Our customers are amateur astronomers who have outgrown a beginner's telescope and give up because they cannot find faint objects.
We want a Dobsonian reflector telescope, standing on the ground and pushed by hand, with a computerised object locator plugged into it. We expect to sell 3,000 a year.

1. Clear aperture of at least 175 mm.
2. Two eyepieces supplied: one showing at least 0.8° of sky, one magnifying at least 100 times.
3. It also takes other makers' eyepieces with 31.75 mm and 50.8 mm barrels, with at least 40 mm of focusing travel.
4. It points anywhere from the horizon to straight up and turns without limit.
5. A push of no more than 15 N at the front end moves it, wherever it points.
6. It stays where it is left, even after a change to an eyepiece 0.5 kg heavier.
7. The eyepiece is never more than 1.4 m above the ground.
8. The locator runs without mains power and brings a chosen object within 0.5° of the centre of view.
9. A sighting aid shows at least 4° of sky with an aiming mark.
10. It weighs no more than 22 kg and parts without tools into two loads. The longer is at most 1.35 m, for a car's rear seat; the base stands within a 550 mm circle.
11. The carrying grip takes 200 N, and the point where the user steers takes 50 N sideways. Three spare eyepieces (12 N) are kept at hand.
12. It is used outdoors at night, from -5 to 35 °C, in dew but not rain. The mouth's cover stays on when the tube points down.
13. The owner can realign the optics with common hand tools.

---

**Enough light in a tube that fits the car**

A 203 mm mirror gives the aperture with room for its clips, which reach in to a radius of 97.4 mm and leave a free circle of 195 mm.

The focal length decides the tube. At 1,600 mm the tube would be about 1.58 m long, over the limit. At 900 mm a 10 mm eyepiece magnifies only 90 times, and the cone of light is 53 mm wide where it must be turned aside. I take 1,200 mm. Eyepieces of 25 and 10 mm then magnify 48 and 120 times, and the cone is 203 × 233/1,200 = 39 mm wide at the secondary. A 47 mm flat covers it and blocks (47/203)² = 5.4 % of the light.

The tube is 0.76 mm steel, 235 mm across, with a cast ring in each end. The sheet weighs π × 0.234 × 1.132 × 0.00076 × 7,850 = 5.0 kg. Both ends are open, so that the mirror cools.

The mirror is 32 mm thick because it is also the counterweight. Its 2.5 kg, 438 mm behind the altitude axis, gives 10.7 Nm against focuser and finder. A 20 mm blank would lose about 4 Nm of that.

**Turning low, swinging clear**

The altitude axis is 603 mm above the ground. The tube's rear corner sweeps a radius of 505 mm and clears the top plate by 31 mm. The brace between the side panels is scalloped, so the tube can dip 27° below level; upright, it meets a stop on the brace.

In azimuth, a ball ring would roll so freely that it needed a brake. Three PTFE pads under a laminate track hold by friction. They stand 218 mm from the pivot, directly over the feet, so the ground plate carries no bending. The price is drag: 170 N × 0.08 × 0.218 m = 3.0 Nm. Pads at 160 mm would bring the push at the zenith down to 15 N with the steering knob close on the tube, but would load the plate between its feet and bring the edge of the support triangle from 109 mm to 80 mm from the pivot. I keep them over the feet and stand the knob on a 100 mm arm.

**Holding the tube when the eyepiece changes**

An extra 0.5 kg at 543 mm from the axis pulls with 2.7 Nm when the tube is level. The steering knob's arm and long bolt add 0.6 N × 0.634 m = 0.4 Nm, which makes 3.1 Nm if the tube otherwise balances. Two 146 mm hubs rest on plastic cylinders 40° either side of the vertical. With a tube of about 100 N and a friction of 0.2, they hold 0.2 × 100/cos 40° × 0.073 = 1.9 Nm. Hubs that held by weight alone would be over 200 mm across, with no way to adjust the hold.

So I add a brake. A knob through the near panel draws one hub against two acetal pads 52 mm from its centre. Even if the brake does all the work, it needs 3.1/(0.2 × 0.052) = 300 N, about a quarter of a newton-metre at the M8 knob. The knob bears on a needle thrust bearing. Without it, the panel's friction would turn the screw as the tube moves and change the setting.

The pull closes between bush, hub face and pads, so the thin tube wall does not carry it. Twelve ribs, 16 mm deep, stiffen the face and end 1 mm off the tube.

**A locator with no wire across a joint**

A cable between the ground plate and the rocker would wind up. All the electronics therefore sit on the rocker, and only magnets lie across the joints: one ring on the ground plate, one on the spindle that turns with the far hub. Optical disks would need sealing against dew; the magnets work across an open 2.4 mm gap.

Each ring has 72 poles, which give 36 sine periods a turn. Read to 1/256 of a period, that is 9,216 steps of 0.04°. The handset hangs on the near panel, runs on a 9 V battery and plugs into a modular jack.

**Two eyepiece sizes, one focal plane**

The focal plane is 233 mm from the tube's axis. The drawtube runs 61 mm; the small seat reaches that plane 33 mm out, the large one 50 mm out. An 18-tooth pinion of module 0.5 moves it 28.3 mm a turn. Two nylon-tipped screws press it onto two guide strips and take out the play.

The sighting aid is a finder with a 50 mm opening, focal lengths of 185 and 20 mm and a crosshair reticle. Its 17.5 mm stop shows 17.5/185 = 5.4°. It slides out of a dovetail held by one thumbscrew.

**How 3,000 a year are made**

- The five boards are routed from 18 mm MDF and painted, with rounded edges that hold the coat.
- The tube is laser-cut flat with all its holes, rolled, seam-welded and painted.
- End rings, mirror support, spider hub, focuser castings and finder bracket are die-cast aluminium. They need draft, even walls and stock on the fitting faces.
- Hubs, knobs, handle, handset shells and covers are moulded, with metal bushes or bolts where threads carry load.
- Drawtube, adapters, steering arm, eyepiece and finder parts are turned from aluminium, with room for the threads to run out. The arm's foot is then milled to the tube's curve.
- Vanes, clip plates and cork pads are blanked.
- Optics, magnets, thrust bearing, wave washer, jacks, display and screws are bought.

**Order of assembly**

Feet, pads, pivot bolt, bushing and magnet go on the ground plate. The rocker is screwed together with its boards, cylinders and brake pads, lowered over the bushing and kept by a washer and lock nut. The far spindle is clipped into its panel.

The tube receives hubs, finder shoe, focuser, spider, front ring, steering arm and knob, and last the mirror on its rear ring. It is lowered onto the cylinders and both knobs are screwed in. Finder, eyepieces, handset and cables follow.

**Check against the brief**

1. Aperture: met, 195 mm inside the clips.
2. Eyepieces: met. A 22 mm field stop shows 22/1,200 rad = 1.05°; the other magnifies 120 times.
3. Barrels and travel: met, with 0.1 mm of play in each seat and 61 mm of travel.
4. Pointing: met, from 27° below level to 90°, with no stop in azimuth.
5. Push: not shown yet on either axis. In azimuth it is about 5 N at 45° and 3.0 Nm/0.248 m = 12 N straight up, where the knob is closest to the pivot. This is what the arm is for: close on the tube, at 148 mm, the knob would need 20 N. Pushed that hard 1.24 m up, the telescope could tip before it turns: 25 Nm against 185 N × 0.109 m = 20 Nm. With the arm, the tipping moment is 15 Nm. A friction of 0.10 instead of 0.08 would already take 15 N, so the pads' breakaway friction must be measured. In altitude, lifting the heavier eyepiece takes (3.1 + 3.1)/0.634 = 9.8 N. Each 1 Nm of front-heaviness adds 2/0.634 = 3.2 N, so the balance must be worked out from all pieces' weights; above 1.6 Nm the tube needs a rear counterweight.
6. Staying put: to be tested, as it rests on assumed friction and the tube's final balance, with the steering knob on its arm.
7. Eye height: met, 1.19 m at most.
8. Locator: battery met; pointing to be tested. One screw in a slot keeps each encoder board from turning, and if it loosens, 0.3 mm of play at 54 mm loses 0.3° on reversal; a fitted dowel must prevent that. The sensor chips are not in the model yet, and must be chosen to read 2.0 mm poles across the gap.
9. Sighting aid: met, 5.4°, dimmer towards the edge.
10. Carrying: met. 19.0 kg; 1.18 m with the cover on; base within 492 mm. Two knobs free the tube.
11. Loads: met by calculation. With half of 200 N on each leg, 48 mm out, the handle sees 12 MPa; phenolic breaks at about 70. At the steering knob, 50 N × 130 mm = 6.5 Nm would put 610 MPa into the core of a bare M6 bolt. The bolt therefore runs inside the arm and clamps its 22 mm foot on the tube with 3 kN, which is 170 MPa in the core, against a yield of 640; tipping the foot off takes only 6.5 Nm/11 mm = 590 N of that. The arm sees 24 MPa and yields at about 275. A tab of the front ring, 46 mm wide at its root and 3.1 mm thick, backs the sheet and sees 44 MPa in torsion, about half its shear yield. The rack has four places and sees 6 MPa at its bend, of about 190.
12. Weather and cover: to be tested. The handset is not sealed and the other boards lie open, so all need a dew-proof coating, not yet specified. Foam pads should hold the cover with about 1,000 mm² × 0.035 MPa × 0.45 = 16 N against its weight of 1.2 N.
13. Realignment: met. The primary has thumbscrews; the secondary needs a screwdriver and a hex key.

Still open: the altitude stops have no bumpers and need rubber faces; the keypad has no light of its own and needs one for night use. The secondary is bonded without a locating pilot, so it needs a jig.

design.py (build123d, millimetres) builds the pieces and their assembly, and ends with product, the parts list, where each made piece names the folder of its shop programs. Its other words: bodies: what moves as one, the first standing still; joins: how the copies of a body hold; joints: a tree, each at 0 in the pose drawn; holds_by: the pair that keeps a setting, or hand, or load; stops: copies that meet at the end of a range; couples: gears, screws, belts and cables; springs: their two ends; cables: drawn only; order: each copy with the way it comes from, and how far; show: about six seconds of the product at work; comes_out: pulls right out; beside: lies by the product; tube: a soft hose that may be pinched shut; bends: pressed aside as the other moves; yearly: how many are made in a year; spec: the ratings, loads, sizes and flows of such a product. Part 1 of 3:

FILE: design.py
"""Dobsonian reflector, 203 mm f/5.9, with an encoder on each axis and an object locator."""
from collections import namedtuple
from math import acos, asin, atan2, cos, degrees, hypot, pi, radians, sin, sqrt, tan

from build123d import *


# ---- Base
SHEET, EDGE_R, PLATE_EDGE_R = 18, 3, 6
FOOT_H, FOOT_FLOOR, FOOT_R, CORNER_R, GROUND_TURN = 23, 4, 218, 25, 63
AZIMUTH_GAP, PAD_D, PAD_SINK = 8, 25.4, 3
TRACK_W, TRACK_T = 40, 1  # the laminate that the pads run on
GROUND_TOP, RECESS_R = FOOT_H + SHEET, PAD_D / 2 + 0.2
DECK_UNDER = GROUND_TOP + AZIMUTH_GAP
DECK, DECK_R = DECK_UNDER + SHEET, 245
AXIS_H, ALTITUDE, INNER = 603, 60, 147
OUTER = INNER + SHEET
CROWN, CROWN_R, CROWN_ARC, TOE, HEEL = (-13, 593), 85, (151, -3), -169, 172
WINDOW_APEX, WINDOW_BELLY, WINDOW_BASE, WINDOW_SILL = (-33, 535), (-92, 330), (-97, 34), 156
BRACE_X, BRACE_TOP, SCALLOP_LOW, SCALLOP_R, BRACE_SCREWS = -148, 432, 390, 150, (97, 255, 383)
BRACE_FRONT, BRACE_BACK = BRACE_X - SHEET / 2, BRACE_X + SHEET / 2
DECK_SCREWS_X, DECK_SCREWS_Y = 95, 70
HANDLE_LOW, HANDLE_SPAN, HANDLE_REACH, HANDLE_SECTION = 93, 147, 48, (14, 22)
RACK_H, RACK_L, RACK_DEPTH, RACK_DROP, RACK_T, RACK_BEND, RACK_ROW = 334, 190, 71, 30, 1.52, 2, 38
RACK_PLACES = [(-70, 32.5), (-30, 32.5), (10, 32.5), (61, 51.5)]  # three for 1.25 in barrels, one for 2 in
KEYHOLE_SPAN, KEYHOLE_DROP, KEYHOLE_SLOT = 152, 13, 7
STOP_H, STOP_SHIMS, STOP_HEAD = 165, (1.6, 1.6, 0.8), 5

# ---- Altitude bearing and brake
HUB_R, HUB_FACE, HUB_BUSH, HUB_BOLTS, HUB_SEAT, HUB_DRAFT = 73, 138, 12, 30, 16.5, 0.5
HUB_RIBS, HUB_RIB_T, HUB_RIB_DEPTH = 12, 2.2, 19.5  # they carry the tension knob's pull from the bush to the brake pads, and end just off the tube
RETAIN_GAP = 12.7
TUBE_Y = INNER - RETAIN_GAP - HUB_FACE
BRAKE_GAP = INNER + TUBE_Y - HUB_FACE
CYLINDER_R, CYLINDER_L, CYLINDER_ANGLE, CYLINDER_NUT = 16, 24, 40, 2
BRAKE_X, BRAKE_STEM, BRAKE_STEM_L = 52, 8, 12
BUMPER_RISE, BUMPER_H = 50, RETAIN_GAP - 0.5  # leads the far hub past the encoder as the tube is lowered
KNOB_R, KNOB_H, KNOB_BURIED, KNOB_BOLT, STEERING_BURIED, STEERING_BOLT = 31, 22, 5, 50, 27, 140
THRUST_D, THRUST_T, RACE_T = 21, 4, 1  # on needles, the tension knob turns with the tube and keeps its setting
SPACER_PROUD, SPACER_PLAY, SPACER_WASHER, E_CLIP = 6.1, 0.1, 1, (12, 23, 1.3)  # the clip's groove, outside and thickness
WAVE_D, WAVE_T, WAVE_H, WAVE_FREE, WAVES = 24, 0.2, 1.2, 2, 3  # a light wave washer takes up the spacer's end play as the panel's thickness varies

# ---- Encoders and port
PCB, DISK_D, DISK_BORE, DISK_T, PIVOT_D = 1.6, 54, 22, 4, 16
SENSOR_GAP = AZIMUTH_GAP - PCB - DISK_T  # from disk to board, on both axes
ENCODER_SPAN, ENCODER_W, ENCODER_JACK, ENCODER_SCREW, SENSOR_R = (-13, 60), 26, 38, 54, 23
JACK, JACK_H, SIDE_JACK_H, PLUG, PLUG_DEPTH, OPENING = (14.3, 13.1), 16, 13, (9.65, 6.6, 15), 11, 18  # for RJ12 plugs
PEG_D, PEGS = 2.3, [Pos(-6, -0.5), Pos(6, -0.5)]  # locate a jack on its board
PORT_H, PORT_RING, PORT_RING_T = 522, (58, 32), 0.5
CONNECTOR_W, CONNECTOR_SPAN, RELIEF, RELIEF_Y = 40, (-30, 36), (34, 10, 3), -20
CONNECTOR_SCREWS = [(x, y) for x in (-15, 15) for y in (-11, 30)]
CONNECTOR_JACKS = [(-8.5, -23), (8.5, -23)]

# ---- Tube; u runs along it from the altitude axis, angles go round it from the top
TUBE_R, TUBE_WALL, REAR, MOUTH, SEAM = 117.5, 0.76, -490, 691, 165
BORE_R = TUBE_R - TUBE_WALL
RING_R, SPIGOT_R, FRONT_BAND, REAR_BAND, RING_TURN = 120.5, 116.5, 24, 25, 15
FRONT_SPIGOT, FRONT_SCREW, REAR_SPIGOT, REAR_SCREW, LEAD_IN = 26, 19, 18, 10, 0.8
STEERING_TAB, TAB_W, TAB_SEAT = 42, 40, 113.3  # the front ring's spigot runs on under the steering arm and bears it
STEERING_REACH = 100  # the arm's length; it keeps the push low when the tube stands upright
TUBE_FRONT, TUBE_BACK = MOUTH - FRONT_BAND, REAR + REAR_BAND
DISH, DISH_T, CELL_TURN, ADJUSTER, LOCK = 11, 3, 45, (95, -11), (95, 11)
SPRING_L, SPRING_FREE, SPRING_D, SPRING_WIRE = 14, 20, 14.5, 1.4
SUPPORT_T, CORK_T, CORK_D, CORK_R, POST = 5, 3, 12, 72, (107.4, 9)
MIRROR_R, MIRROR_T, FOCAL, CLIP_T, CLIP_PLATE, CLIP_X, CLIP_PLATE_T = 101.5, 32, 1200, 4, (15, 28), -2.5, 1.21  # a full-thickness mirror nearly balances the tube
SUPPORT_U, POST_H = TUBE_BACK - DISH + SPRING_L, SUPPORT_T + CORK_T + MIRROR_T
SPIDER_U, STEERING_U, STEERING_BALL, VANE_SPAN, VANE_W, VANE_T = 620, 634, 30, (21, 102.5), 14, 0.46
STUD_WIRE, STUD_SPAN, STUD_FLAT, STUD_THREAD, STUD_RIVETS = 3.6, (88, 116), 15, 8, (92.5, 98.5)
STUD_L, STUD_T, LUG_T, LUG_RIVETS, SPIDER_WEB, TILT_R = STUD_SPAN[1] - STUD_SPAN[0], 0.4 * STUD_WIRE, 3, [(25, -3), (25, 3)], 6, 10
SECONDARY_D, SECONDARY_RISE, HOLDER_D, HOLDER_TOP = 47, 12.7, 31.75, 67

# ---- Focuser; z is the distance from the tube's axis, x points to the rear in the base and to the rack in the body
FOCUSER_U, FOCUSER_TURN, RACK_TURN, SADDLE, SADDLE_T, SADDLE_SCREWS = 543, -45, -90, (108, 92), 3, (45, 18)
BASE_TOP, FLANGE_R, FLANGE_Z, FLANGE_T, BODY_R, BODY_TOP, PUSH_PULL_R = 124, 44, 126, 4, 33.4, 163, 39
DRAW_R, DRAW_BORE, DRAW_SPAN, DRAW_FLAT, TAPE_T, TAPE_W = 29, 25.5, (72, 165), 28.6, 0.5, 8
BODY_BORE, TAPE_TURNS, DRAG_Z = DRAW_R + TAPE_T, (-60, 60), (136, 158)  # two nylon-tipped screws press the drawtube onto two tapes
PULL_TURNS, TRAVEL_STOP, TRAVEL_SLOT = (72, 192, 288), 138, (31.8, 6.35)  # the travel screw's head runs up a slot in the body
MODULE, TEETH, BACKLASH, GEAR_W, GEAR_RACK_T, PINION_Z = 0.5, 18, 0.04, 7.94, 3, 147
GEAR_RACK_SPAN, GEAR_RACK_SCREWS, RACK_GAPS = (72, 163), (76, 158), range(-39, 4)
PITCH_X = DRAW_FLAT + GEAR_RACK_T - MODULE
PINION_X = PITCH_X + MODULE * TEETH / 2
SHAFT_D, SHAFT_L, SHAFT_END, SHAFT_GRIP = 5, 70, 4.04, 9
LEAF_T, LEAF_PRELOAD, LEAF_SPAN, LEAF_LIFT = 0.3, 0.2, 16, 0.4
SEAT_X = PINION_X + SHAFT_D / 2 - LEAF_PRELOAD
CHANNEL_W, CHANNEL_X, SLOT_W, PINION_WINDOW = 8.2, 32.1, 5.1, 14
COVER, COVER_H, COVER_PITCH, LEAF_WINDOW = (30, 22), 4.7, (22, 14), (14, 10)
LOCK_TURN, LOCK_Z, LOCK_PLAY = 180, 147, 0.35
SEAT_2IN, SEAT_125 = 50.9, 31.85  # for 2 in (50.8) and 1.25 in (31.75) eyepiece barrels
ADAPTER_TOP, EYEPIECE_Z, LONG_EYEPIECE, SHORT_EYEPIECE = 185, 202, 36, 23
LENSES = {25: (27, 15, 18), 10: (13, 9, 11)}  # by focal length: across, thick, above the shoulder

# ---- Finder
FINDER_X, FINDER_U, BRACKET_U, SLEEVE_SPAN, SLEEVE_R, SLEEVE_BORE = 218, 690, 525, (-11, 57), 31.5, 27.3
FINDER_R, FINDER_BORE, CELL_L, LOCK_RING_L, BODY_END, FINDER_L, ORING_Z = 26, 23.45, 48, 10, -185, 240, -115
EYE_LENS_D, FINDER_STOP = 19, 17.5  # the stop between reticle and eye lens passes a field of 5 degrees
SHOE_FLOOR, DOVETAIL_W, DOVETAIL_H, DOVETAIL_ANGLE, SHOE_SPAN, SHOE_SCREWS = 123, 32, 9, 76, (-11, 34), (-2, 25)
LIP_L, LIP_DROP, SHOE_W, DIMPLE = 4, 3.3, 46, (5, 0.5)  # the foot's lip seats on the shoe's front, and the thumbscrew enters a dimple
ORING, ORING_FLOOR = (49.7, 3.5), 24.9  # a pivot, not a seal: squeezed 0.2, so that the plunger can tilt the finder

# ---- Handset; x right, y up, z from its back
HANDSET_AT, HANDSET, HANDSET_T, SPLIT, SHELL, VELCRO_T = (-89, 640), (77, 134), 26, 14, 2, 3
BOARD_Z, BOARD_W, BOARD_SPAN, BAY_Y, BOARD_POST = 16.4, 69, (-37.3, 63), -37.5, (-2, -12)
CASE_SCREWS = [(x, y) for x in (-30, 30) for y in (12, 57)]
ARM_X, ARM_T, ARM_SPAN, BARB, BARB_Y, ARM_PLAY = 34.1, 1.8, (-45, -19.5), 0.8, -23.3, 0.2  # the battery cover's snap arms
DISPLAY_Y, DISPLAY_OPENING, DISPLAY_GLASS, HANDSET_JACK = 31, (60, 17), (66, 24), (-11, 57)
DIGIT_KEYS = [(-24 + 15 * i, 2 - 9.6 * j) for i in range(3) for j in range(4)]
ARROW_KEYS = [(24, 0.8 - 13.2 * j) for j in range(3)]
KEYS = [(*k, 11.5, 6.8) for k in DIGIT_KEYS] + [(*k, 11.5, 9.2) for k in ARROW_KEYS]
KEYPAD, KEYPAD_Y, BATTERY, BATTERY_AT = (66, 42), -12.4, (46.5, 26.5, 17.5), (-2.6, -51)
PLUG_NOTCH = (12.5, 10.8)  # room for the plug and its latch
BATTERY_PADS = {"red": (29, -17.2), "black": (29, -20.9)}
COIL = [(-149, 722), (-150, 663), (-147, 587), (-142, 511), (-130, 451), (-110, 418), (-79, 401), (-46, 411), (-15, 447), (0, 486)]
COIL_Y, COIL_R, COIL_TURNS = -178, 7, 48

# ---- Covers, taken off for observing and laid behind the base
COVER_AT, CAPS_AT, DUST_DEPTH, DUST_WALL, DUST_GRIP = (120, 385), [(10, 290), (60, 262)], 12, 2, 18
DUST_SKIRT, DUST_DRAFT, DUST_CORNER = 114.5, 0.6, 2.4  # the skirt stands 2 clear of the front ring's bore
FOAM_PADS, FOAM_W, FOAM_T, FOAM_LAP = 4, 25, 3, 10  # foam pads on the skirt, which that bore squeezes by 1
CAP_R, CAP_L, CAP_WALL, PEEP_D = 15.85, 10, 1.5, 2  # for the 1.25 in (31.75) eyepiece seat

PITCH = {3: 0.5, 4: 0.7, 5: 0.8, 6: 1, 8: 1.25}
FLIP = Rot(180, 0, 0)
Bore = namedtuple("Bore", "place d depth tap tap_depth sink", defaults=(0, 0, 0))  # drilled along -z of its place


def radial(u, angle, r=0):
    """A place on a cylinder about z: its z points outward, its x down the axis."""
    return Pos(0, 0, u) * Rot(0, 0, angle) * Rot(0, 90, 0) * Pos(0, 0, r)


def around(count, first=0):
    return [Rot(0, 0, first + k * 360 / count) for k in range(count)]


def tapped(place, size, depth, thread=None):
    return Bore(place, size - PITCH[size], depth, size, thread or depth)


def inside(place, flats, bore=BORE_R):
    """Where a nut lies against the inside of the tube, under a hole in its wall."""
    return place * Pos(0, 0, sqrt(bore**2 - flats**2 / 4) - TUBE_R) * FLIP


def half_section(outline):
    return Face(Wire.make_polygon([(r, 0, z) for r, z in outline]))


def round_corners(section, corners, radius):
    return section.fillet_2d(radius, [section.vertices().sort_by_distance((r, 0, z))[0] for r, z in corners])


def drill(bores):
    for b in bores:
        r = b.d / 2
        mouth = [(b.sink / 2 + 1, 1), (max(r, b.tap / 2), max(r, b.tap / 2) - b.sink / 2)] if b.sink else [(max(r, b.tap / 2), 1)]
        thread = [(b.tap / 2, -b.tap_depth), (r, -b.tap_depth)] if b.tap else []
        wall = [(r, -b.depth)] if b.depth > b.tap_depth else []
        tool = half_section([(0, 1), *mouth, *thread, *wall, (0, -b.depth - 0.6 * r)])
        add(b.place * Solid.revolve(tool, 360, Axis.Z), mode=Mode.SUBTRACT)


def turned(outline, bores=()):
    with BuildPart() as piece:
        revolve(half_section(outline), Axis.Z)
        drill(bores)
    return piece.part


def thread(male, d, pitch, z0, z1):
    return {"male": male, "d": d, "pitch": pitch, "from": [0, 0, z0], "to": [0, 0, z1]}


def facing(x, y, z, side):
    """A place whose z points along +y (side 1) or -y (side -1)."""
    return Pos(x, y, z) * Rot(-90 * side, 0, 0)


# ======== Places
FEET = [turn * Pos(FOOT_R, 0, 0) for turn in around(3, GROUND_TURN)]
FOOT_SCREWS = [foot * Pos(0, 0, FOOT_H - FOOT_FLOOR) * FLIP for foot in FEET]
FRONT_SCREWS = [facing(BRACE_X, side * OUTER, z, side) for side in (-1, 1) for z in BRACE_SCREWS]
UNDER_PANELS = [(x, side * (INNER + SHEET / 2)) for side in (-1, 1) for x in (-DECK_SCREWS_X, DECK_SCREWS_X)]
UNDER_BRACE = [(BRACE_X, -DECK_SCREWS_Y), (BRACE_X, DECK_SCREWS_Y)]
DECK_SCREWS = [Pos(x, y, DECK_UNDER) * FLIP for x, y in UNDER_PANELS + UNDER_BRACE]
REACH = HUB_R + CYLINDER_R + 0.15
CYLINDERS = [facing(k * REACH * sin(radians(CYLINDER_ANGLE)), side * INNER, AXIS_H - REACH * cos(radians(CYLINDER_ANGLE)), -side) for side in (-1, 1) for k in (-1, 1)]
CYLINDER_NUTS = [place * Pos(0, 0, CYLINDER_L - CYLINDER_NUT) for place in CYLINDERS]
CYLINDER_SCREWS = [place * Pos(0, 0, -SHEET) * FLIP for place in CYLINDERS]
BRAKE_PADS = [facing(x, -INNER, AXIS_H, 1) for x in (-BRAKE_X, BRAKE_X)]
BUMPER_AT, SPINDLE = facing(0, INNER, AXIS_H + BUMPER_RISE, -1), facing(0, INNER - RETAIN_GAP, AXIS_H, 1)
ENCODERS = [Pos(0, 0, DECK_UNDER - PCB) * Rot(0, 0, -90), facing(0, INNER - PCB, AXIS_H, 1) * Rot(0, 0, 90)]
CONNECTOR = facing(0, PCB - INNER, PORT_H, -1)
BOARD_SCREWS = [place * Pos(ENCODER_SCREW, 0, 0) * FLIP for place in ENCODERS] + [CONNECTOR * Pos(x, y) * FLIP for x, y in CONNECTOR_SCREWS]
OUTWARD, INWARD = Rot(0, -90, 0), Rot(0, 90, 0)  # on the brace's front and back
HANDLE = Pos(BRACE_FRONT, 0, HANDLE_LOW) * OUTWARD
HANDLE_BUSHES = [HANDLE * Pos(x, 0, 0) for x in (0, HANDLE_SPAN)]
HANDLE_WASHERS = [Pos(BRACE_BACK, 0, HANDLE_LOW + z) * INWARD for z in (0, HANDLE_SPAN)]
RACK_SCREWS = [Pos(BRACE_FRONT - RACK_T, y / 2, RACK_H - KEYHOLE_DROP) * OUTWARD for y in (-KEYHOLE_SPAN, KEYHOLE_SPAN)]
STOP, STOP_REACH = Pos(BRACE_BACK, TUBE_Y, STOP_H) * INWARD, -TUBE_R - BRACE_BACK
CABLE_CLIPS = [facing(55, -INNER, z, 1) for z in (140, 330)] + [facing(-115, INNER, 350, -1)]
CABLE_CLIPS += [Pos(BRACE_BACK, y, 300) * INWARD for y in (90, -90)] + [facing(-118, -INNER, 360, 1)]

TUBE = Pos(0, TUBE_Y, AXIS_H) * Rot(0, ALTITUDE - 90, 0)
HUBS = [radial(0, angle, HUB_FACE) for angle in (-90, 90)]
HUB_HOLES = [hub * Pos(x, 0, TUBE_R - HUB_FACE) for hub in HUBS for x in (-HUB_BOLTS, HUB_BOLTS)]
KNOBS = [facing(0, -OUTER - THRUST_T, AXIS_H, -1), facing(0, OUTER + SPACER_PROUD, AXIS_H, 1)]
FRONT_HOLES = [turn * radial(TUBE_FRONT - FRONT_SCREW, 0, TUBE_R) for turn in around(3, RING_TURN)]
REAR_HOLES = [turn * radial(TUBE_BACK + REAR_SCREW, 0, TUBE_R) for turn in around(6, RING_TURN)]
STEERING = radial(STEERING_U, 180, TUBE_R)
STEERING_GRIP = STEERING * Pos(0, 0, STEERING_REACH)
SPOKES = [Pos(0, 0, SUPPORT_U) * turn for turn in around(3, CELL_TURN)]
CLIP_SCREWS = [spoke * Pos(POST[0], y, POST_H + CLIP_T + CLIP_PLATE_T) for spoke in SPOKES for y in (-POST[1], POST[1])]
VANES = [Pos(0, 0, SPIDER_U) * turn for turn in around(4, FOCUSER_TURN)]
VANE_HOLES = [vane * radial(0, 0, TUBE_R) for vane in VANES]
LUG_RIVET_PLACES = [vane * facing(x, STUD_T / 2 + VANE_T, z, 1) for vane in VANES for x, z in LUG_RIVETS]
STUD_RIVET_PLACES = [vane * facing(x, STUD_T / 2 + VANE_T, 0, 1) for vane in VANES for x in STUD_RIVETS]
TILT_SCREWS = [turn * Pos(TILT_R, 0, 0) for turn in around(3)]
FOCUSER, SECONDARY = radial(FOCUSER_U, FOCUSER_TURN), Pos(0, 0, FOCUSER_U) * Rot(0, 0, FOCUSER_TURN)
SADDLE_HOLES = [Pos(i * SADDLE_SCREWS[0], 0, 0) * Rot(k * SADDLE_SCREWS[1], 0, 0) * Pos(0, 0, TUBE_R) for i in (-1, 1) for k in (-1, 1)]
RACK_SIDE = Rot(0, 0, RACK_TURN)
PULLS, PUSHES = ([turn * Pos(PUSH_PULL_R, 0, FLANGE_Z + FLANGE_T) for turn in turns] for turns in ([Rot(0, 0, a) for a in PULL_TURNS], around(3, 60)))
BASE_PULLS = [RACK_SIDE * Pos(0, 0, BASE_TOP - FLANGE_Z - FLANGE_T) * place for place in PULLS]
TAPES = [Rot(0, 0, a - degrees(TAPE_W / BODY_BORE) / 2) for a in TAPE_TURNS]
DRAG_SCREWS = [radial(z, LOCK_TURN, DRAW_R) for z in DRAG_Z]  # at the tips
PINION = facing(PINION_X, 0, PINION_Z, 1)
PINION_SEAT, COVER_SCREWS = radial(PINION_Z, 0, SEAT_X), GridLocations(*COVER_PITCH, 2, 2).locations
FOCUS_KNOBS = [facing(PINION_X, side * (SHAFT_L / 2 - SHAFT_GRIP), PINION_Z, side) for side in (-1, 1)]
THUMB_2IN = [radial(ADAPTER_TOP - 5, angle, 25.375) for angle in (180, 300)]  # at the tips
THUMB_125, THUMB_LOCK = radial(EYEPIECE_Z - 7, 160, 15.85), radial(LOCK_Z, LOCK_TURN, DRAW_R + LOCK_PLAY)
FINDER, BRACKET = Pos(FINDER_X, 0, FINDER_U), Pos(0, 0, BRACKET_U)
AIMERS = [Pos(FINDER_X, 0, 0) * radial(0, angle, FINDER_R) for angle in (0, 90, 225)]  # two screws and the plunger
SHOE_HOLES = [radial(u, 0, TUBE_R) for u in SHOE_SCREWS]
FLANK = 1 / tan(radians(DOVETAIL_ANGLE))
SHOE_SIDE, FOOT_SIDE = (facing(SHOE_FLOOR + 4, y, sum(SHOE_SPAN) / 2, -1) for y in (-SHOE_W / 2, 4 * FLANK - DOVETAIL_W / 2))
THUMB_SHOE = FOOT_SIDE * Pos(0, 0, -DIMPLE[1] - 0.6)
EYEPIECES = [TUBE * FOCUSER * Pos(0, 0, EYEPIECE_Z), Pos(BRACE_FRONT - RACK_ROW, RACK_PLACES[0][0], RACK_H)]

CASE = facing(HANDSET_AT[0], -OUTER - VELCRO_T, HANDSET_AT[1], -1)
CASE_SCREW_PLACES = [CASE * Pos(x, y, BOARD_Z - 2.5) * FLIP for x, y in CASE_SCREWS]
BATTERY_TOP, BATTERY_STUDS = radial(BATTERY[2] / 2, 0, BATTERY[0] / 2), [Pos(0, -6.35), Pos(0, 6.35)]  # 6LR61 snap terminals
TOP_JACKS = [place * Pos(ENCODER_JACK, 0, PCB) * Rot(0, 0, 90) for place in ENCODERS] + [CONNECTOR * Pos(0, 0, PCB)]
SIDE_JACKS = [CONNECTOR * Pos(x, y) * Rot(0, 180, 0) for x, y in CONNECTOR_JACKS] + [CASE * Pos(*HANDSET_JACK, BOARD_Z) * FLIP]

TOP_MOUTH, SIDE_MOUTH = Pos(0, 0, JACK_H), facing(0, -JACK[1] / 2, SIDE_JACK_H / 2, -1)
PLUGS = [jack * TOP_MOUTH for jack in TOP_JACKS] + [jack * SIDE_MOUTH for jack in SIDE_JACKS]


# ======== Base
def round_edges(piece, radius, normal, above=-1e9):
    """Rounds the edges of both large faces of a board, but for those that it stands on."""
    faces = piece.faces().filter_by(normal)
    fillet([e for face in faces for e in face.edges() if e.center().Z > above], radius)


def pilots(places, d=3.5, depth=34):
    return [Bore(place, d, depth) for place in places]


GROUND_BORES = [Bore(Pos(0, 0, FOOT_H) * FLIP, 6.1, SHEET), *pilots([foot * Pos(0, 0, FOOT_H) * FLIP for foot in FEET], 3, 12.5)]

DECK_BORES = [Bore(Pos(0, 0, DECK_UNDER) * FLIP, PIVOT_D + 0.2, SHEET), *[Bore(place, 5.5, SHEET, sink=10) for place in DECK_SCREWS]]
DECK_BORES += pilots([BOARD_SCREWS[0] * Pos(0, 0, -PCB)], 2, 13)
BRACE_BORES = [Bore(place, 6.6, SHEET) for place in HANDLE_WASHERS] + [Bore(STOP, 7.5, SHEET)]
BRACE_BORES += pilots([place * Pos(0, 0, -RACK_T) for place in RACK_SCREWS], 2.5, 14.5)
BRACE_BORES += pilots([place * Pos(0, 0, -SHEET) for place in FRONT_SCREWS + DECK_SCREWS[4:]])
DECK_OPENING = Pos(0, -ENCODER_JACK, DECK_UNDER) * RectangleRounded(OPENING, OPENING, 3.5)
PANEL_POCKETS = {1: [(facing(0, INNER, AXIS_H - ENCODER_JACK, 1) * RectangleRounded(OPENING, OPENING, 3.5), SHEET)],
                 -1: [(facing(0, -INNER, PORT_H, -1) * RectangleRounded(OPENING, OPENING, 3.5), SHEET),
                      (facing(0, -INNER, PORT_H + RELIEF_Y, -1) * RectangleRounded(*RELIEF[:2], 3.5), RELIEF[2])]}  # room for the inner jacks' pins


def panel_bores(side):
    """Those from inside, from outside and in the lower edge of the near (-1) or far (1) panel."""
    mine = lambda places: [place for place in places if place.position.Y * side > 100]
    outside = [Bore(place, 5.5, SHEET, sink=10) for place in mine(FRONT_SCREWS)] + [Bore(place, 6.4, SHEET) for place in mine(CYLINDER_SCREWS)]
    within = pilots([place * Pos(0, 0, -PCB) for place in mine(BOARD_SCREWS)], 2, 13) + [Bore(place, BRAKE_STEM, BRAKE_STEM_L + 0.5) for place in mine([*BRAKE_PADS, BUMPER_AT])]
    outside.append(Bore(facing(0, side * OUTER, AXIS_H, side), PIVOT_D + 2 if side > 0 else 10, SHEET))
    return within + outside + pilots([place * Pos(0, 0, -SHEET) for place in mine(DECK_SCREWS)])


def ground_outline():
    with BuildSketch() as outline:
        RegularPolygon(FOOT_R + 2 * CORNER_R, 3, rotation=GROUND_TURN)
        fillet(outline.vertices(), CORNER_R)
    return outline.face()


def make_ground_plate():
    with BuildPart() as plate:
        extrude(Pos(0, 0, FOOT_H) * ground_outline(), SHEET)
        round_edges(plate, PLATE_EDGE_R, Axis.Z)
        with Locations([foot * Pos(0, 0, GROUND_TOP) for foot in FEET]):
            Hole(RECESS_R, PAD_SINK)
        drill(GROUND_BORES)
    return plate.part


def make_top_plate():
    with BuildPart() as plate:
        with BuildSketch(Plane.XY.offset(DECK_UNDER)):
            Circle(DECK_R)
        extrude(amount=SHEET)
        round_edges(plate, PLATE_EDGE_R, Axis.Z)
        extrude(DECK_OPENING, SHEET, mode=Mode.SUBTRACT)
        drill(DECK_BORES)
    return plate.part


def make_bearing_track():
    return make_washer(2 * FOOT_R - TRACK_W, 2 * FOOT_R + TRACK_W, TRACK_T)


def panel_outline():
    with BuildSketch(Plane.XZ) as outline:
        with BuildLine():
            crown = CenterArc(CROWN, CROWN_R, CROWN_ARC[1], CROWN_ARC[0] - CROWN_ARC[1])
            TangentArc(crown @ 1, (TOE, DECK), tangent=crown % 1)
            TangentArc(crown @ 0, (HEEL, DECK), tangent=-(crown % 0))
            Line((TOE, DECK), (HEEL, DECK))
        make_face()
        with BuildSketch(mode=Mode.SUBTRACT) as window:
            with BuildLine():
                ThreePointArc(WINDOW_APEX, WINDOW_BELLY, (WINDOW_BASE[0], WINDOW_SILL))
                Polyline(*[(x, WINDOW_SILL) for x in WINDOW_BASE], WINDOW_APEX)
            make_face()
            fillet(window.vertices().sort_by(Axis.Y)[:2], 58)
            fillet(window.vertices().sort_by(Axis.Y)[-1], 22)
    return outline.sketch.face()


def make_panel(side):
    with BuildPart() as panel:
        extrude(Pos(0, side * INNER, 0) * panel_outline(), SHEET, dir=(0, side, 0))
        round_edges(panel, EDGE_R, Axis.Y, above=DECK + 1)
        for pocket, depth in PANEL_POCKETS[side]:
            extrude(pocket, depth, mode=Mode.SUBTRACT)
        drill(panel_bores(side))
    return panel.part


def make_near_panel():
    return make_panel(-1)


def make_far_panel():
    return make_panel(1)


def brace_outline():
    with BuildSketch(Plane.YZ.offset(BRACE_FRONT)) as outline:
        with Locations((0, (DECK + BRACE_TOP) / 2)):
            Rectangle(2 * INNER, BRACE_TOP - DECK)
        with Locations((0, SCALLOP_LOW + SCALLOP_R)):
            Circle(SCALLOP_R, mode=Mode.SUBTRACT)
        fillet([v for v in outline.vertices() if abs(v.X) < INNER - 1], 20)
    return outline.sketch.face()


def make_brace():
    with BuildPart() as brace:
        extrude(brace_outline(), SHEET, dir=(1, 0, 0))
        round_edges(brace, EDGE_R, Axis.X, above=SCALLOP_LOW - 1)
        drill(BRACE_BORES)
    return brace.part


def make_foot():
    with BuildPart() as foot:
        revolve(half_section([(7.6, 0), (10.5, 0), (12.5, FOOT_H), (2.3, FOOT_H), (2.2, FOOT_H - FOOT_FLOOR), (7.3, FOOT_H - FOOT_FLOOR)]), Axis.Z)
        fillet(foot.edges().filter_by(GeomType.CIRCLE).group_by(Axis.Z)[0].sort_by(SortBy.RADIUS)[-1], 1.8)
    return foot.part


PAD_T = PAD_SINK + AZIMUTH_GAP - TRACK_T
AZIMUTH_PAD = [(0, 0), (PAD_D / 2, 0), (PAD_D / 2, PAD_T - 0.8), (PAD_D / 2 - 0.8, PAD_T), (0, PAD_T)]
BUSHING_L, BUSHING_R, SPACER_R = AZIMUTH_GAP + SHEET + 0.6, PIVOT_D / 2 - 0.05, PIVOT_D / 2 - 0.1
SEAT_R = DISK_BORE / 2 - 0.06  # centres an encoder disk, which no bolt or knob bears on
BUSHING = [(3.05, 0), (SEAT_R, 0), (SEAT_R, DISK_T + 1.2), (BUSHING_R, DISK_T + 1.2), (BUSHING_R, BUSHING_L - 0.4), (BUSHING_R - 0.4, BUSHING_L), (3.05, BUSHING_L)]
# The spacer stays in the far panel, between its shoulder and a clip: the shoulder keeps the disk off the sensors, and the hub slides in over its nose
SPACER_NOSE, SPACER_SHOULDER = RETAIN_GAP - PCB - SENSOR_GAP - DISK_T, RETAIN_GAP - PCB - SPACER_PLAY
SPACER_GROOVE, SPACER_L = RETAIN_GAP + SHEET + WAVE_H + SPACER_WASHER, RETAIN_GAP + SHEET + SPACER_PROUD
SPACER = [(4.05, 0), (10, 0), (14, 3.5), (14, SPACER_NOSE), (SEAT_R, SPACER_NOSE), (SEAT_R, SPACER_SHOULDER), (SPACER_R, SPACER_SHOULDER), (SPACER_R, SPACER_GROOVE),
          (E_CLIP[0] / 2, SPACER_GROOVE), (E_CLIP[0] / 2, SPACER_GROOVE + E_CLIP[2] + 0.05), (SPACER_R, SPACER_GROOVE + E_CLIP[2] + 0.05), (SPACER_R, SPACER_L), (4.05, SPACER_L)]
CYLINDER = [(3.75, 0), (CYLINDER_R, 0), (CYLINDER_R, CYLINDER_L - 2), (CYLINDER_R - 2, CYLINDER_L), (9.75, CYLINDER_L), (9.75, CYLINDER_L - CYLINDER_NUT), (3.75, CYLINDER_L - CYLINDER_NUT)]
STEM = [(0, -BRAKE_STEM_L), (BRAKE_STEM / 2 - 0.8, -BRAKE_STEM_L), (BRAKE_STEM / 2 + 0.04, 1 - BRAKE_STEM_L), (BRAKE_STEM / 2 + 0.04, 0)]
BRAKE_PAD = [*STEM, (12, 0), (12, BRAKE_GAP - 1), (11, BRAKE_GAP), (0, BRAKE_GAP)]
BUMPER = [*STEM, (18, 0), (18, 1), (6.5, BUMPER_H), (0, BUMPER_H)]


def make_azimuth_pad():
    return turned(AZIMUTH_PAD)


def make_bushing():
    return turned(BUSHING)


def make_retaining_spacer():
    return turned(SPACER)


def make_bearing_cylinder():
    return turned(CYLINDER)


def make_brake_pad():
    return turned(BRAKE_PAD)


def make_bumper():
    return turned(BUMPER)


def make_handle_bush():
    return turned([(3, 0), (4, 0), (4, 14), (0, 14), (0, 12.5), (3, 12.5)])


def make_handle():
    with BuildPart() as handle:
        with BuildLine(Plane.XZ) as path:
            FilletPolyline((0, 0), (0, HANDLE_REACH), (HANDLE_SPAN - 36, HANDLE_REACH), (HANDLE_SPAN, 17), (HANDLE_SPAN, 0), radius=14)
        with BuildSketch():
            Ellipse(HANDLE_SECTION[0] / 2, HANDLE_SECTION[1] / 2)
        sweep(path=path.line)
        with Locations((0, 0, 7), (HANDLE_SPAN, 0, 7)):
            Cylinder(4, 14, mode=Mode.SUBTRACT)
    return handle.part


def make_eyepiece_rack():
    with BuildPart() as rack:
        with BuildSketch(Plane.XZ) as section:
            Polygon((0, 0), (-RACK_DEPTH, 0), (-RACK_DEPTH, -RACK_T), (-RACK_T, -RACK_T), (-RACK_T, -RACK_DROP), (0, -RACK_DROP), align=None)
            fillet(section.vertices().sort_by_distance((0, 0))[0], RACK_BEND + RACK_T)
            fillet(section.vertices().sort_by_distance((-RACK_T, -RACK_T))[0], RACK_BEND)
        extrude(amount=RACK_L / 2, both=True)
        fillet(rack.edges().filter_by(Axis.Z).group_by(Axis.X)[0] + rack.edges().filter_by(Axis.X).group_by(Axis.Z)[0], 4)
        for y, d in RACK_PLACES:
            with Locations((-RACK_ROW, y, 0)):
                Hole(d / 2)
        extrude([Plane.YZ * Pos(y / 2, -KEYHOLE_DROP) * keyhole() for y in (-KEYHOLE_SPAN, KEYHOLE_SPAN)], RACK_T, both=True, mode=Mode.SUBTRACT)
    return rack.part


def keyhole():
    with BuildSketch() as hole:
        SlotCenterPoint((0, -KEYHOLE_SLOT / 2), (0, 0), 4)
        with Locations((0, -KEYHOLE_SLOT)):
            Circle(3.75)
    return hole.face()


def make_knob():
    """Moulded over the head of an M8 bolt."""
    with BuildPart() as knob:
        with BuildSketch(Plane.XZ) as section:
            Polygon((0, 0), (10, 0), (10.5, 14), (KNOB_R - 6, 14), (KNOB_R - 5.5, 4), (KNOB_R, 4), (KNOB_R - 0.8, KNOB_H), (20, KNOB_H), (8, KNOB_H - 2.5), (0, KNOB_H - 2.5), align=None)
            fillet(section.vertices().sort_by_distance((KNOB_R, KNOB_H))[0], 4)
        revolve(axis=Axis.Z)
        with Locations([turn * Pos(KNOB_R + 1.2, 0, 13) for turn in around(24)]):
            Cone(2, 2.8, 18, mode=Mode.SUBTRACT)
        add(Pos(0, 0, KNOB_BURIED) * make_hex_bolt(8, KNOB_BOLT), mode=Mode.SUBTRACT)
    return knob.part


def make_port_ring():
    """A self-adhesive label."""
    return make_washer(PORT_RING[1], PORT_RING[0], PORT_RING_T)


def circuit_board(x, y, holes, jacks):
    with BuildPart() as board:
        with BuildSketch():
            with Locations((sum(x) / 2, sum(y) / 2)):
                RectangleRounded(x[1] - x[0], y[1] - y[0], 2)
            for at, d in holes + [(jack * peg, PEG_D) for jack in jacks for peg in PEGS]:
                with Locations(at):
                    Circle(d / 2, mode=Mode.SUBTRACT)
        extrude(amount=PCB)
    return board.part


def make_encoder_board():
    """The pivot centres it; the screw in its slot, left just snug, keeps it from turning."""
    with BuildPart() as board:
        add(circuit_board(ENCODER_SPAN, (-ENCODER_W / 2, ENCODER_W / 2), [((0, 0), PIVOT_D)], [Pos(ENCODER_JACK, 0) * Rot(0, 0, 90)]))
        with BuildSketch():
            with Locations((ENCODER_SCREW, 0)):
                SlotOverall(5.2, 3.2)
        extrude(amount=PCB, mode=Mode.SUBTRACT)
    return board.part


def make_connector_board():
    return circuit_board((-CONNECTOR_W / 2, CONNECTOR_W / 2), CONNECTOR_SPAN, [(at, 3.2) for at in CONNECTOR_SCREWS], [Pos(*at) for at in [(0, 0), *CONNECTOR_JACKS]])


# ======== Tube
TUBE_HOLES = [(place, 4.5) for place in FRONT_HOLES + REAR_HOLES + [FOCUSER * p for p in SADDLE_HOLES] + [BRACKET * p for p in SHOE_HOLES]]
TUBE_HOLES += [(place, 5.5) for place in HUB_HOLES] + [(place, 6.7) for place in [STEERING, *VANE_HOLES]] + [(FOCUSER * Pos(0, 0, TUBE_R), 74)]


def make_tube():
    with BuildPart() as tube:
        with BuildSketch(Plane.XY.offset(TUBE_BACK)):
            with Locations(Rot(0, 0, SEAM)):
                Circle(TUBE_R)
                Circle(BORE_R, mode=Mode.SUBTRACT)
        extrude(amount=TUBE_FRONT - TUBE_BACK)
        with BuildSketch(*[Plane(place) for place, d in TUBE_HOLES if d == 74]):
            Ellipse(37, TUBE_R * sin(37 / TUBE_R))  # round in the flat
        extrude(amount=10, both=True, mode=Mode.SUBTRACT)
        drill([Bore(place, d, 2) for place, d in TUBE_HOLES if d < 74])
    return tube.part


def ring_bores(screw, count):
    return [tapped(turn * radial(screw, 0, SPIGOT_R), 4, 9) for turn in around(count, RING_TURN)]


FRONT_RING_BORES = ring_bores(-FRONT_SCREW, 3) + [Bore(radial(STEERING_U - TUBE_FRONT, 180, SPIGOT_R), 6.6, 5)]
REAR_RING_BORES = ring_bores(REAR_SCREW, 6) + [Bore(turn * Pos(*ADJUSTER, -DISH - DISH_T) * FLIP, 5.5, 4) for turn in around(3, CELL_TURN)]
REAR_RING_BORES += [tapped(turn * Pos(*LOCK, -DISH - DISH_T) * FLIP, 4, 8) for turn in around(3, CELL_TURN)]


def ring_rim(band, spigot, cast):
    """The section of an end ring from the spigot's tip round the outside to the collar's root; the spigot is turned to fit."""
    fit = [(SPIGOT_R + 0.3, -spigot), (SPIGOT_R + 0.3 + spigot / 57, 0)] if cast else [(SPIGOT_R - LEAD_IN, -spigot), (SPIGOT_R, LEAD_IN - spigot), (SPIGOT_R, 0)]
    return [(113.6, -spigot), *fit, (RING_R, 0), (RING_R - 0.45, band), (117, band), (116.25, 3)]


def make_front_ring(cast=False):
    with BuildPart() as beside_tab:
        revolve(half_section([(110, -FRONT_SPIGOT), (SPIGOT_R - LEAD_IN, -FRONT_SPIGOT), (RING_R, 10 - FRONT_SPIGOT), (RING_R, -50), (110, -50)]), Axis.Z)
        with BuildSketch(Plane.YZ):
            with Locations((0, -STEERING_TAB)):
                Trapezoid(TAB_W + 10, 56, 80, rotation=180)
        extrude(amount=-TUBE_R - 5, mode=Mode.SUBTRACT)
    with BuildPart() as ring:
        rim = ring_rim(FRONT_BAND, STEERING_TAB, cast)
        revolve(round_corners(half_section(rim + [(112.6, 3)]), rim[-1:], 0.8), Axis.Z)
        fillet(ring.edges().filter_by(GeomType.CIRCLE).group_by(Axis.Z)[-1], 1.4)
        add(beside_tab.part, mode=Mode.SUBTRACT)
        with BuildSketch(Plane.XY.offset(3)):
            with PolarLocations(112.3, 3, RING_TURN):
                RectangleRounded(6, 11, 1.5)
        extrude(amount=-FRONT_SPIGOT - 3, taper=2)
        drill([] if cast else FRONT_RING_BORES)
    return ring.part


def make_rear_ring(cast=False):
    dish = [(111.6, 3), (111.1, DISH + DISH_T), (82.5, DISH + DISH_T), (82.7, DISH), (108, DISH), (108.5, 0), (112.9, 0)]
    with BuildPart() as ring:
        section = [(r, -z) for r, z in ring_rim(REAR_BAND, REAR_SPIGOT, cast) + dish]
        revolve(round_corners(half_section(section), [section[k] for k in (-8, -7, -3, -1)], 0.8), Axis.Z)
        fillet(ring.edges().filter_by(GeomType.CIRCLE).group_by(Axis.Z)[0], 1.4)
        with BuildSketch():
            with PolarLocations(112.3, 6, RING_TURN):
                RectangleRounded(6, 11, 1.5)
        extrude(amount=REAR_SPIGOT, taper=2)
        with Locations([turn * Pos(*LOCK, 1.75 - DISH) for turn in around(3, CELL_TURN)]):
            Cone(5, 4.7, 3.5)
        drill([] if cast else REAR_RING_BORES)
    return ring.part


SUPPORT_BORES = [tapped(turn * Pos(*ADJUSTER, -5) * FLIP, 5, SUPPORT_T + 7) for turn in around(3)]
SUPPORT_BORES += [tapped(turn * Pos(POST[0], y, POST_H), 3, 10, 8) for turn in around(3) for y in (-POST[1], POST[1])]


def make_mirror_support(cast=False):
    with BuildPart() as support:
        with BuildSketch():
            Circle(52.5)
            with Locations(around(3)):
                Polygon((45, -7), (85, -7), (85, -20), (105, -20), (111.4, -12), (111.4, 12), (105, 20), (85, 20), (85, 7), (45, 7), align=None)
        extrude(amount=SUPPORT_T, taper=1.5)
        with Locations((0, 0, SUPPORT_T / 2)):
            Cone(40, 40.3, SUPPORT_T, mode=Mode.SUBTRACT)
        with Locations([turn * Pos(POST[0], y, (SUPPORT_T + POST_H) / 2) for turn in around(3) for y in (-POST[1], POST[1])]):
            Cone(3.55, 3, POST_H - SUPPORT_T)
        with BuildSketch(Plane.XY.offset(SUPPORT_T)):
            with PolarLocations(POST[0], 3):
                Rectangle(3.4, 2 * POST[1])
        extrude(amount=POST_H - SUPPORT_T, taper=1.2)
        with Locations([turn * Pos(*ADJUSTER, -2.5) for turn in around(3)]):
            Cone(4.7, 5, 5)
        with Locations([turn * Pos(*ADJUSTER, (SUPPORT_T - 5) / 2) for turn in around(3)]):
            Cone(1.9, 1.4, SUPPORT_T + 5, mode=Mode.SUBTRACT)
        drill([] if cast else SUPPORT_BORES)
    return support.part


def make_primary_mirror():
    with BuildPart() as mirror:
        with BuildSketch(Plane.XZ):
            with BuildLine():
                Polyline((0, MIRROR_T - MIRROR_R**2 / (4 * FOCAL)), (0, 0), (MIRROR_R, 0), (MIRROR_R, MIRROR_T))
                TangentArc((0, MIRROR_T - MIRROR_R**2 / (4 * FOCAL)), (MIRROR_R, MIRROR_T), tangent=(1, 0))
            make_face()
        revolve(axis=Axis.Z)
    return mirror.part


def make_cork_pad():
    return turned([(0, 0), (CORK_D / 2, 0), (CORK_D / 2, CORK_T), (0, CORK_T)])

def make_mirror_clip():
    """Its tongue lies over the mirror's edge, its skirt between mirror and posts; the origin is between its screws."""
    with BuildPart() as clip:
        with BuildSketch():
            with Locations((CLIP_X, 0)):
                RectangleRounded(*CLIP_PLATE, 2)
            with GridLocations(1, 2 * POST[1], 1, 2):
                Circle(1.7, mode=Mode.SUBTRACT)
        extrude(amount=CLIP_T)
        with Locations((MIRROR_R - POST[0] + 1.35, 0, -5)):
            Box(2.7, 24, 10)
    return clip.part


def make_clip_plate():
    with BuildPart() as plate:
        with BuildSketch():
            with Locations((CLIP_X, 0)):
                RectangleRounded(*CLIP_PLATE, 2)
            with GridLocations(1, 2 * POST[1], 1, 2):
                Circle(1.7, mode=Mode.SUBTRACT)
        extrude(amount=CLIP_PLATE_T)
    return plate.part


def make_cell_spring():
    return make_washer(SPRING_D - 2 * SPRING_WIRE, SPRING_D, SPRING_L)

SPIDER_BORES = [Bore(Pos(0, 0, SPIDER_WEB / 2), 4.5, 7)] + [tapped(place * Pos(0, 0, SPIDER_WEB / 2), 4, 8) for place in TILT_SCREWS]
SPIDER_BORES += [Bore(turn * facing(x, STUD_T / 2, z, 1), 2.1, 4) for turn in around(4) for x, z in LUG_RIVETS]


def make_spider_hub(cast=False):
    with BuildPart() as hub:
        with BuildSketch():
            Circle(18)
            with Locations([turn * Pos(23, (STUD_T - LUG_T) / 2) for turn in around(4)]):
                Rectangle(14, LUG_T)
        extrude(amount=VANE_W / 2, taper=1)
        recess = [(0, SPIDER_WEB / 2), (14.5, SPIDER_WEB / 2), (15, VANE_W / 2), (0, VANE_W / 2)]
        revolve(round_corners(half_section(recess), [recess[1]], 0.8), Axis.Z, mode=Mode.SUBTRACT)
        mirror(about=Plane.XY)
        drill([] if cast else SPIDER_BORES)
    return hub.part


def make_vane():
    with BuildPart() as vane:
        with BuildSketch():
            with Locations((sum(VANE_SPAN) / 2, 0)):
                RectangleRounded(VANE_SPAN[1] - VANE_SPAN[0], VANE_W, 1)
            with Locations(*LUG_RIVETS, *[(x, 0) for x in STUD_RIVETS]):
                Circle(1.05, mode=Mode.SUBTRACT)
        extrude(amount=VANE_T)
    return vane.part


def make_vane_stud():
    """Wire along z, flattened at its foot and threaded M4 at its tip."""
    neck = STUD_FLAT + 1.2 * STUD_WIRE
    with BuildPart() as stud:
        with BuildSketch(Plane.XY.offset(STUD_FLAT)) as flat:
            SlotOverall(1.96 * STUD_WIRE, STUD_T)
        with BuildSketch(Plane.XY.offset(neck)):
            SlotOverall(STUD_WIRE + 0.02, STUD_WIRE)
        loft()
        extrude(flat.sketch, -STUD_FLAT)
        revolve(half_section([(0, neck), (STUD_WIRE / 2, neck), (STUD_WIRE / 2, STUD_L - STUD_THREAD), (2, STUD_L - STUD_THREAD), (2, STUD_L), (0, STUD_L)]), Axis.Z)
        drill([Bore(facing(0, 1, x - STUD_SPAN[0], 1), 2.1, 3) for x in STUD_RIVETS])
    return stud.part


SPIDER_NUT = [(2, -8), (3.2, -8), (3.2, 0), (6.9, 0), (6.9, 3.5), (6.4, 4), (2, 4)]  # its sleeve reaches through the tube's wall


def make_spider_nut():
    return turned(SPIDER_NUT)


HOLDER_BORES = [tapped(Pos(0, 0, HOLDER_TOP), 4, 18, 15)]


def make_secondary_holder():
    with BuildPart() as holder:
        with BuildSketch(Plane.XY.offset(HOLDER_TOP)):
            Circle(HOLDER_D / 2)
        extrude(amount=-2 * HOLDER_TOP)
        split(bisect_by=Plane((0, 0, SECONDARY_RISE), z_dir=(-1, 0, 1)))
        drill(HOLDER_BORES)
    return holder.part


def make_secondary_mirror():
    with BuildPart() as mirror:
        Cylinder(SECONDARY_D / 2, 2 * SECONDARY_D)
        split(bisect_by=Plane((0, 0, 0), z_dir=(-1, 0, 1)))
        split(bisect_by=Plane((0, 0, SECONDARY_RISE), z_dir=(1, 0, -1)))
    return mirror.part


def make_hub_bush():
    return make_washer(8, 12, HUB_BUSH)


def make_altitude_hub():
    deep = 50
    grow = deep * tan(radians(HUB_DRAFT))
    with BuildPart() as hub:
        revolve(half_section([(6, 0), (HUB_R - 1, 0), (HUB_R, -1), (HUB_R + grow, -deep - 1), (HUB_R - 3 + grow, -deep - 1),
                              (HUB_R - 3.5, -3.5), (10.3, -3.5), (10, -HUB_RIB_DEPTH), (6.15, -HUB_RIB_DEPTH), (6, -HUB_BUSH)]), Axis.Z)
        with BuildSketch(Plane.XY.offset(-3.5)):
            with PolarLocations(40, HUB_RIBS):
                Rectangle(61, HUB_RIB_T)
        extrude(amount=3.5 - HUB_RIB_DEPTH, taper=HUB_DRAFT)
        with Locations([(x, 0, -12.5) for x in (-HUB_BOLTS, HUB_BOLTS)]):
            Cone(7.7, 8.2, 19)
        with Locations([(x, 0, -HUB_SEAT / 2) for x in (-HUB_BOLTS, HUB_BOLTS)]):
            Cone(5.2, 5.5, HUB_SEAT, mode=Mode.SUBTRACT)
            Cylinder(2.75, deep, mode=Mode.SUBTRACT)
        with Locations((0, 0, -HUB_FACE)):
            Cylinder(TUBE_R, 200, rotation=(0, 90, 0), mode=Mode.SUBTRACT)
    return hub.part


def make_steering_arm():
    """The steering knob's bolt runs through it and clamps its foot on the tube."""
    with BuildPart() as arm:
        revolve(half_section([(3.3, -1), (11, -1), (11, 3), (7, 9), (7, STEERING_REACH), (3.3, STEERING_REACH)]), Axis.Z)
        with Locations((0, 0, -TUBE_R)):
            Cylinder(TUBE_R, 200, rotation=(0, 90, 0), mode=Mode.SUBTRACT)
    return arm.part


def make_steering_knob():
    """Moulded over the head of an M6 bolt."""
    with BuildPart() as knob:
        with BuildSketch(Plane.XZ):
            with BuildLine():
                ball = CenterArc((0, STEERING_BALL), 15, 90, -110)
                Polyline(ball @ 1, (6.5, 3), (6.3, 0), (0, 0), ball @ 0)
            make_face()
        revolve(axis=Axis.Z)
        add(Pos(0, 0, STEERING_BURIED) * make_hex_bolt(6, STEERING_BOLT), mode=Mode.SUBTRACT)
    return knob.part


def make_dust_cover():
    """The foam pads on its skirt keep it in the front ring; it is held by the boss in its hollow."""
    top, skirt = DUST_DEPTH + DUST_WALL, DUST_SKIRT
    under = [(0, DUST_DEPTH), (DUST_GRIP - DUST_WALL, DUST_DEPTH), (DUST_GRIP - DUST_WALL + 0.5, 0), (skirt, 0), (skirt + DUST_DRAFT, DUST_DEPTH), (RING_R, DUST_DEPTH)]
    over = [(RING_R, top), (skirt + DUST_DRAFT - DUST_WALL, top), (skirt - DUST_WALL, DUST_WALL), (DUST_GRIP + 0.5, DUST_WALL), (DUST_GRIP, top), (0, top)]
    with BuildPart() as cover:
        section = round_corners(half_section(under + over), [under[1], *over[2:4]], 0.8)
        revolve(round_corners(section, [*under[2:4], over[1], over[4]], DUST_CORNER), Axis.Z)
    return cover.part


def make_cover_pad():
    """Foam tape, laid down the skirt and round its corner, so that its round nose leads into the ring."""
    lean, top = DUST_DRAFT / DUST_DEPTH, DUST_DEPTH - 1
    back, face = ([(DUST_SKIRT - FOAM_LAP, -t), (DUST_SKIRT + t - lean * t, -t), (DUST_SKIRT + t + lean * top, top)] for t in (0, FOAM_T))
    with BuildPart() as pad:
        section = round_corners(half_section(back + face[::-1]), [back[1]], DUST_CORNER)
        revolve(round_corners(section, [face[1]], DUST_CORNER + FOAM_T), Axis.Z, degrees(FOAM_W / DUST_SKIRT))
    return pad.part


def make_cap(peep=0):
    """A plug for the eyepiece seat, lying on its head; with a peep hole it is the collimation cap."""
    top = CAP_WALL + CAP_L
    section = [(peep / 2, 0), (CAP_R + 2, 0), (CAP_R + 2, CAP_WALL), (CAP_R + 0.1, CAP_WALL), (CAP_R - 0.1, top), (CAP_R + 0.1 - CAP_WALL, top), (CAP_R - 0.1 - CAP_WALL, CAP_WALL), (peep / 2, CAP_WALL)]
    with BuildPart() as cap:
        revolve(round_corners(half_section(section), [section[6]], 0.6), Axis.Z)
    return cap.part


def make_collimation_cap():
    return make_cap(PEEP_D)


# ======== Focuser
BASE_BORES = [Bore(place * Pos(0, 0, SADDLE_T), 4.5, 4) for place in SADDLE_HOLES]
BASE_BORES += [tapped(place, 3, 8) for place in BASE_PULLS]


def make_focuser_base(cast=False):
    with BuildPart() as base:
        with BuildSketch(Plane.XY.offset(100)):
            RectangleRounded(SADDLE[0] + 1, SADDLE[1] + 1, 8)
        extrude(amount=25, taper=2)
        Cylinder(TUBE_R + SADDLE_T, 120, rotation=(0, 90, 0), mode=Mode.INTERSECT)
        revolve(half_section([(0, 100), (FLANGE_R + 0.8, 100), (FLANGE_R, BASE_TOP), (0, BASE_TOP)]), Axis.Z)
        hollow = [(0, 100), (FLANGE_R - 2, 100), (FLANGE_R - 3, BASE_TOP - 3), (0, BASE_TOP - 3)]
        revolve(round_corners(half_section(hollow), [hollow[2]], 0.8), Axis.Z, mode=Mode.SUBTRACT)
        with Locations([place * Pos(0, 0, -4.5) for place in BASE_PULLS]):
            Cone(3.3, 3.5, 3)
        Cylinder(TUBE_R, 120, rotation=(0, 90, 0), mode=Mode.SUBTRACT)
        with BuildSketch(Plane.XY.offset(BASE_TOP)):
            Circle(DRAW_R + 2)
            with Locations(RACK_SIDE * Pos(DRAW_R, 0)):
                RectangleRounded(15, 12, 2)
        extrude(amount=-4, taper=3, mode=Mode.SUBTRACT)
        drill([] if cast else BASE_BORES)
    return base.part


BODY_BORES = [Bore(place, 3.4, 5) for place in PULLS] + [tapped(place, 3, 6) for place in PUSHES]
BODY_BORES += [tapped(PINION_SEAT * place, 3, 7.5, 6) for place in COVER_SCREWS] + [tapped(radial(z, LOCK_TURN, 36.4), 4, 9) for z in (LOCK_Z, *DRAG_Z)]
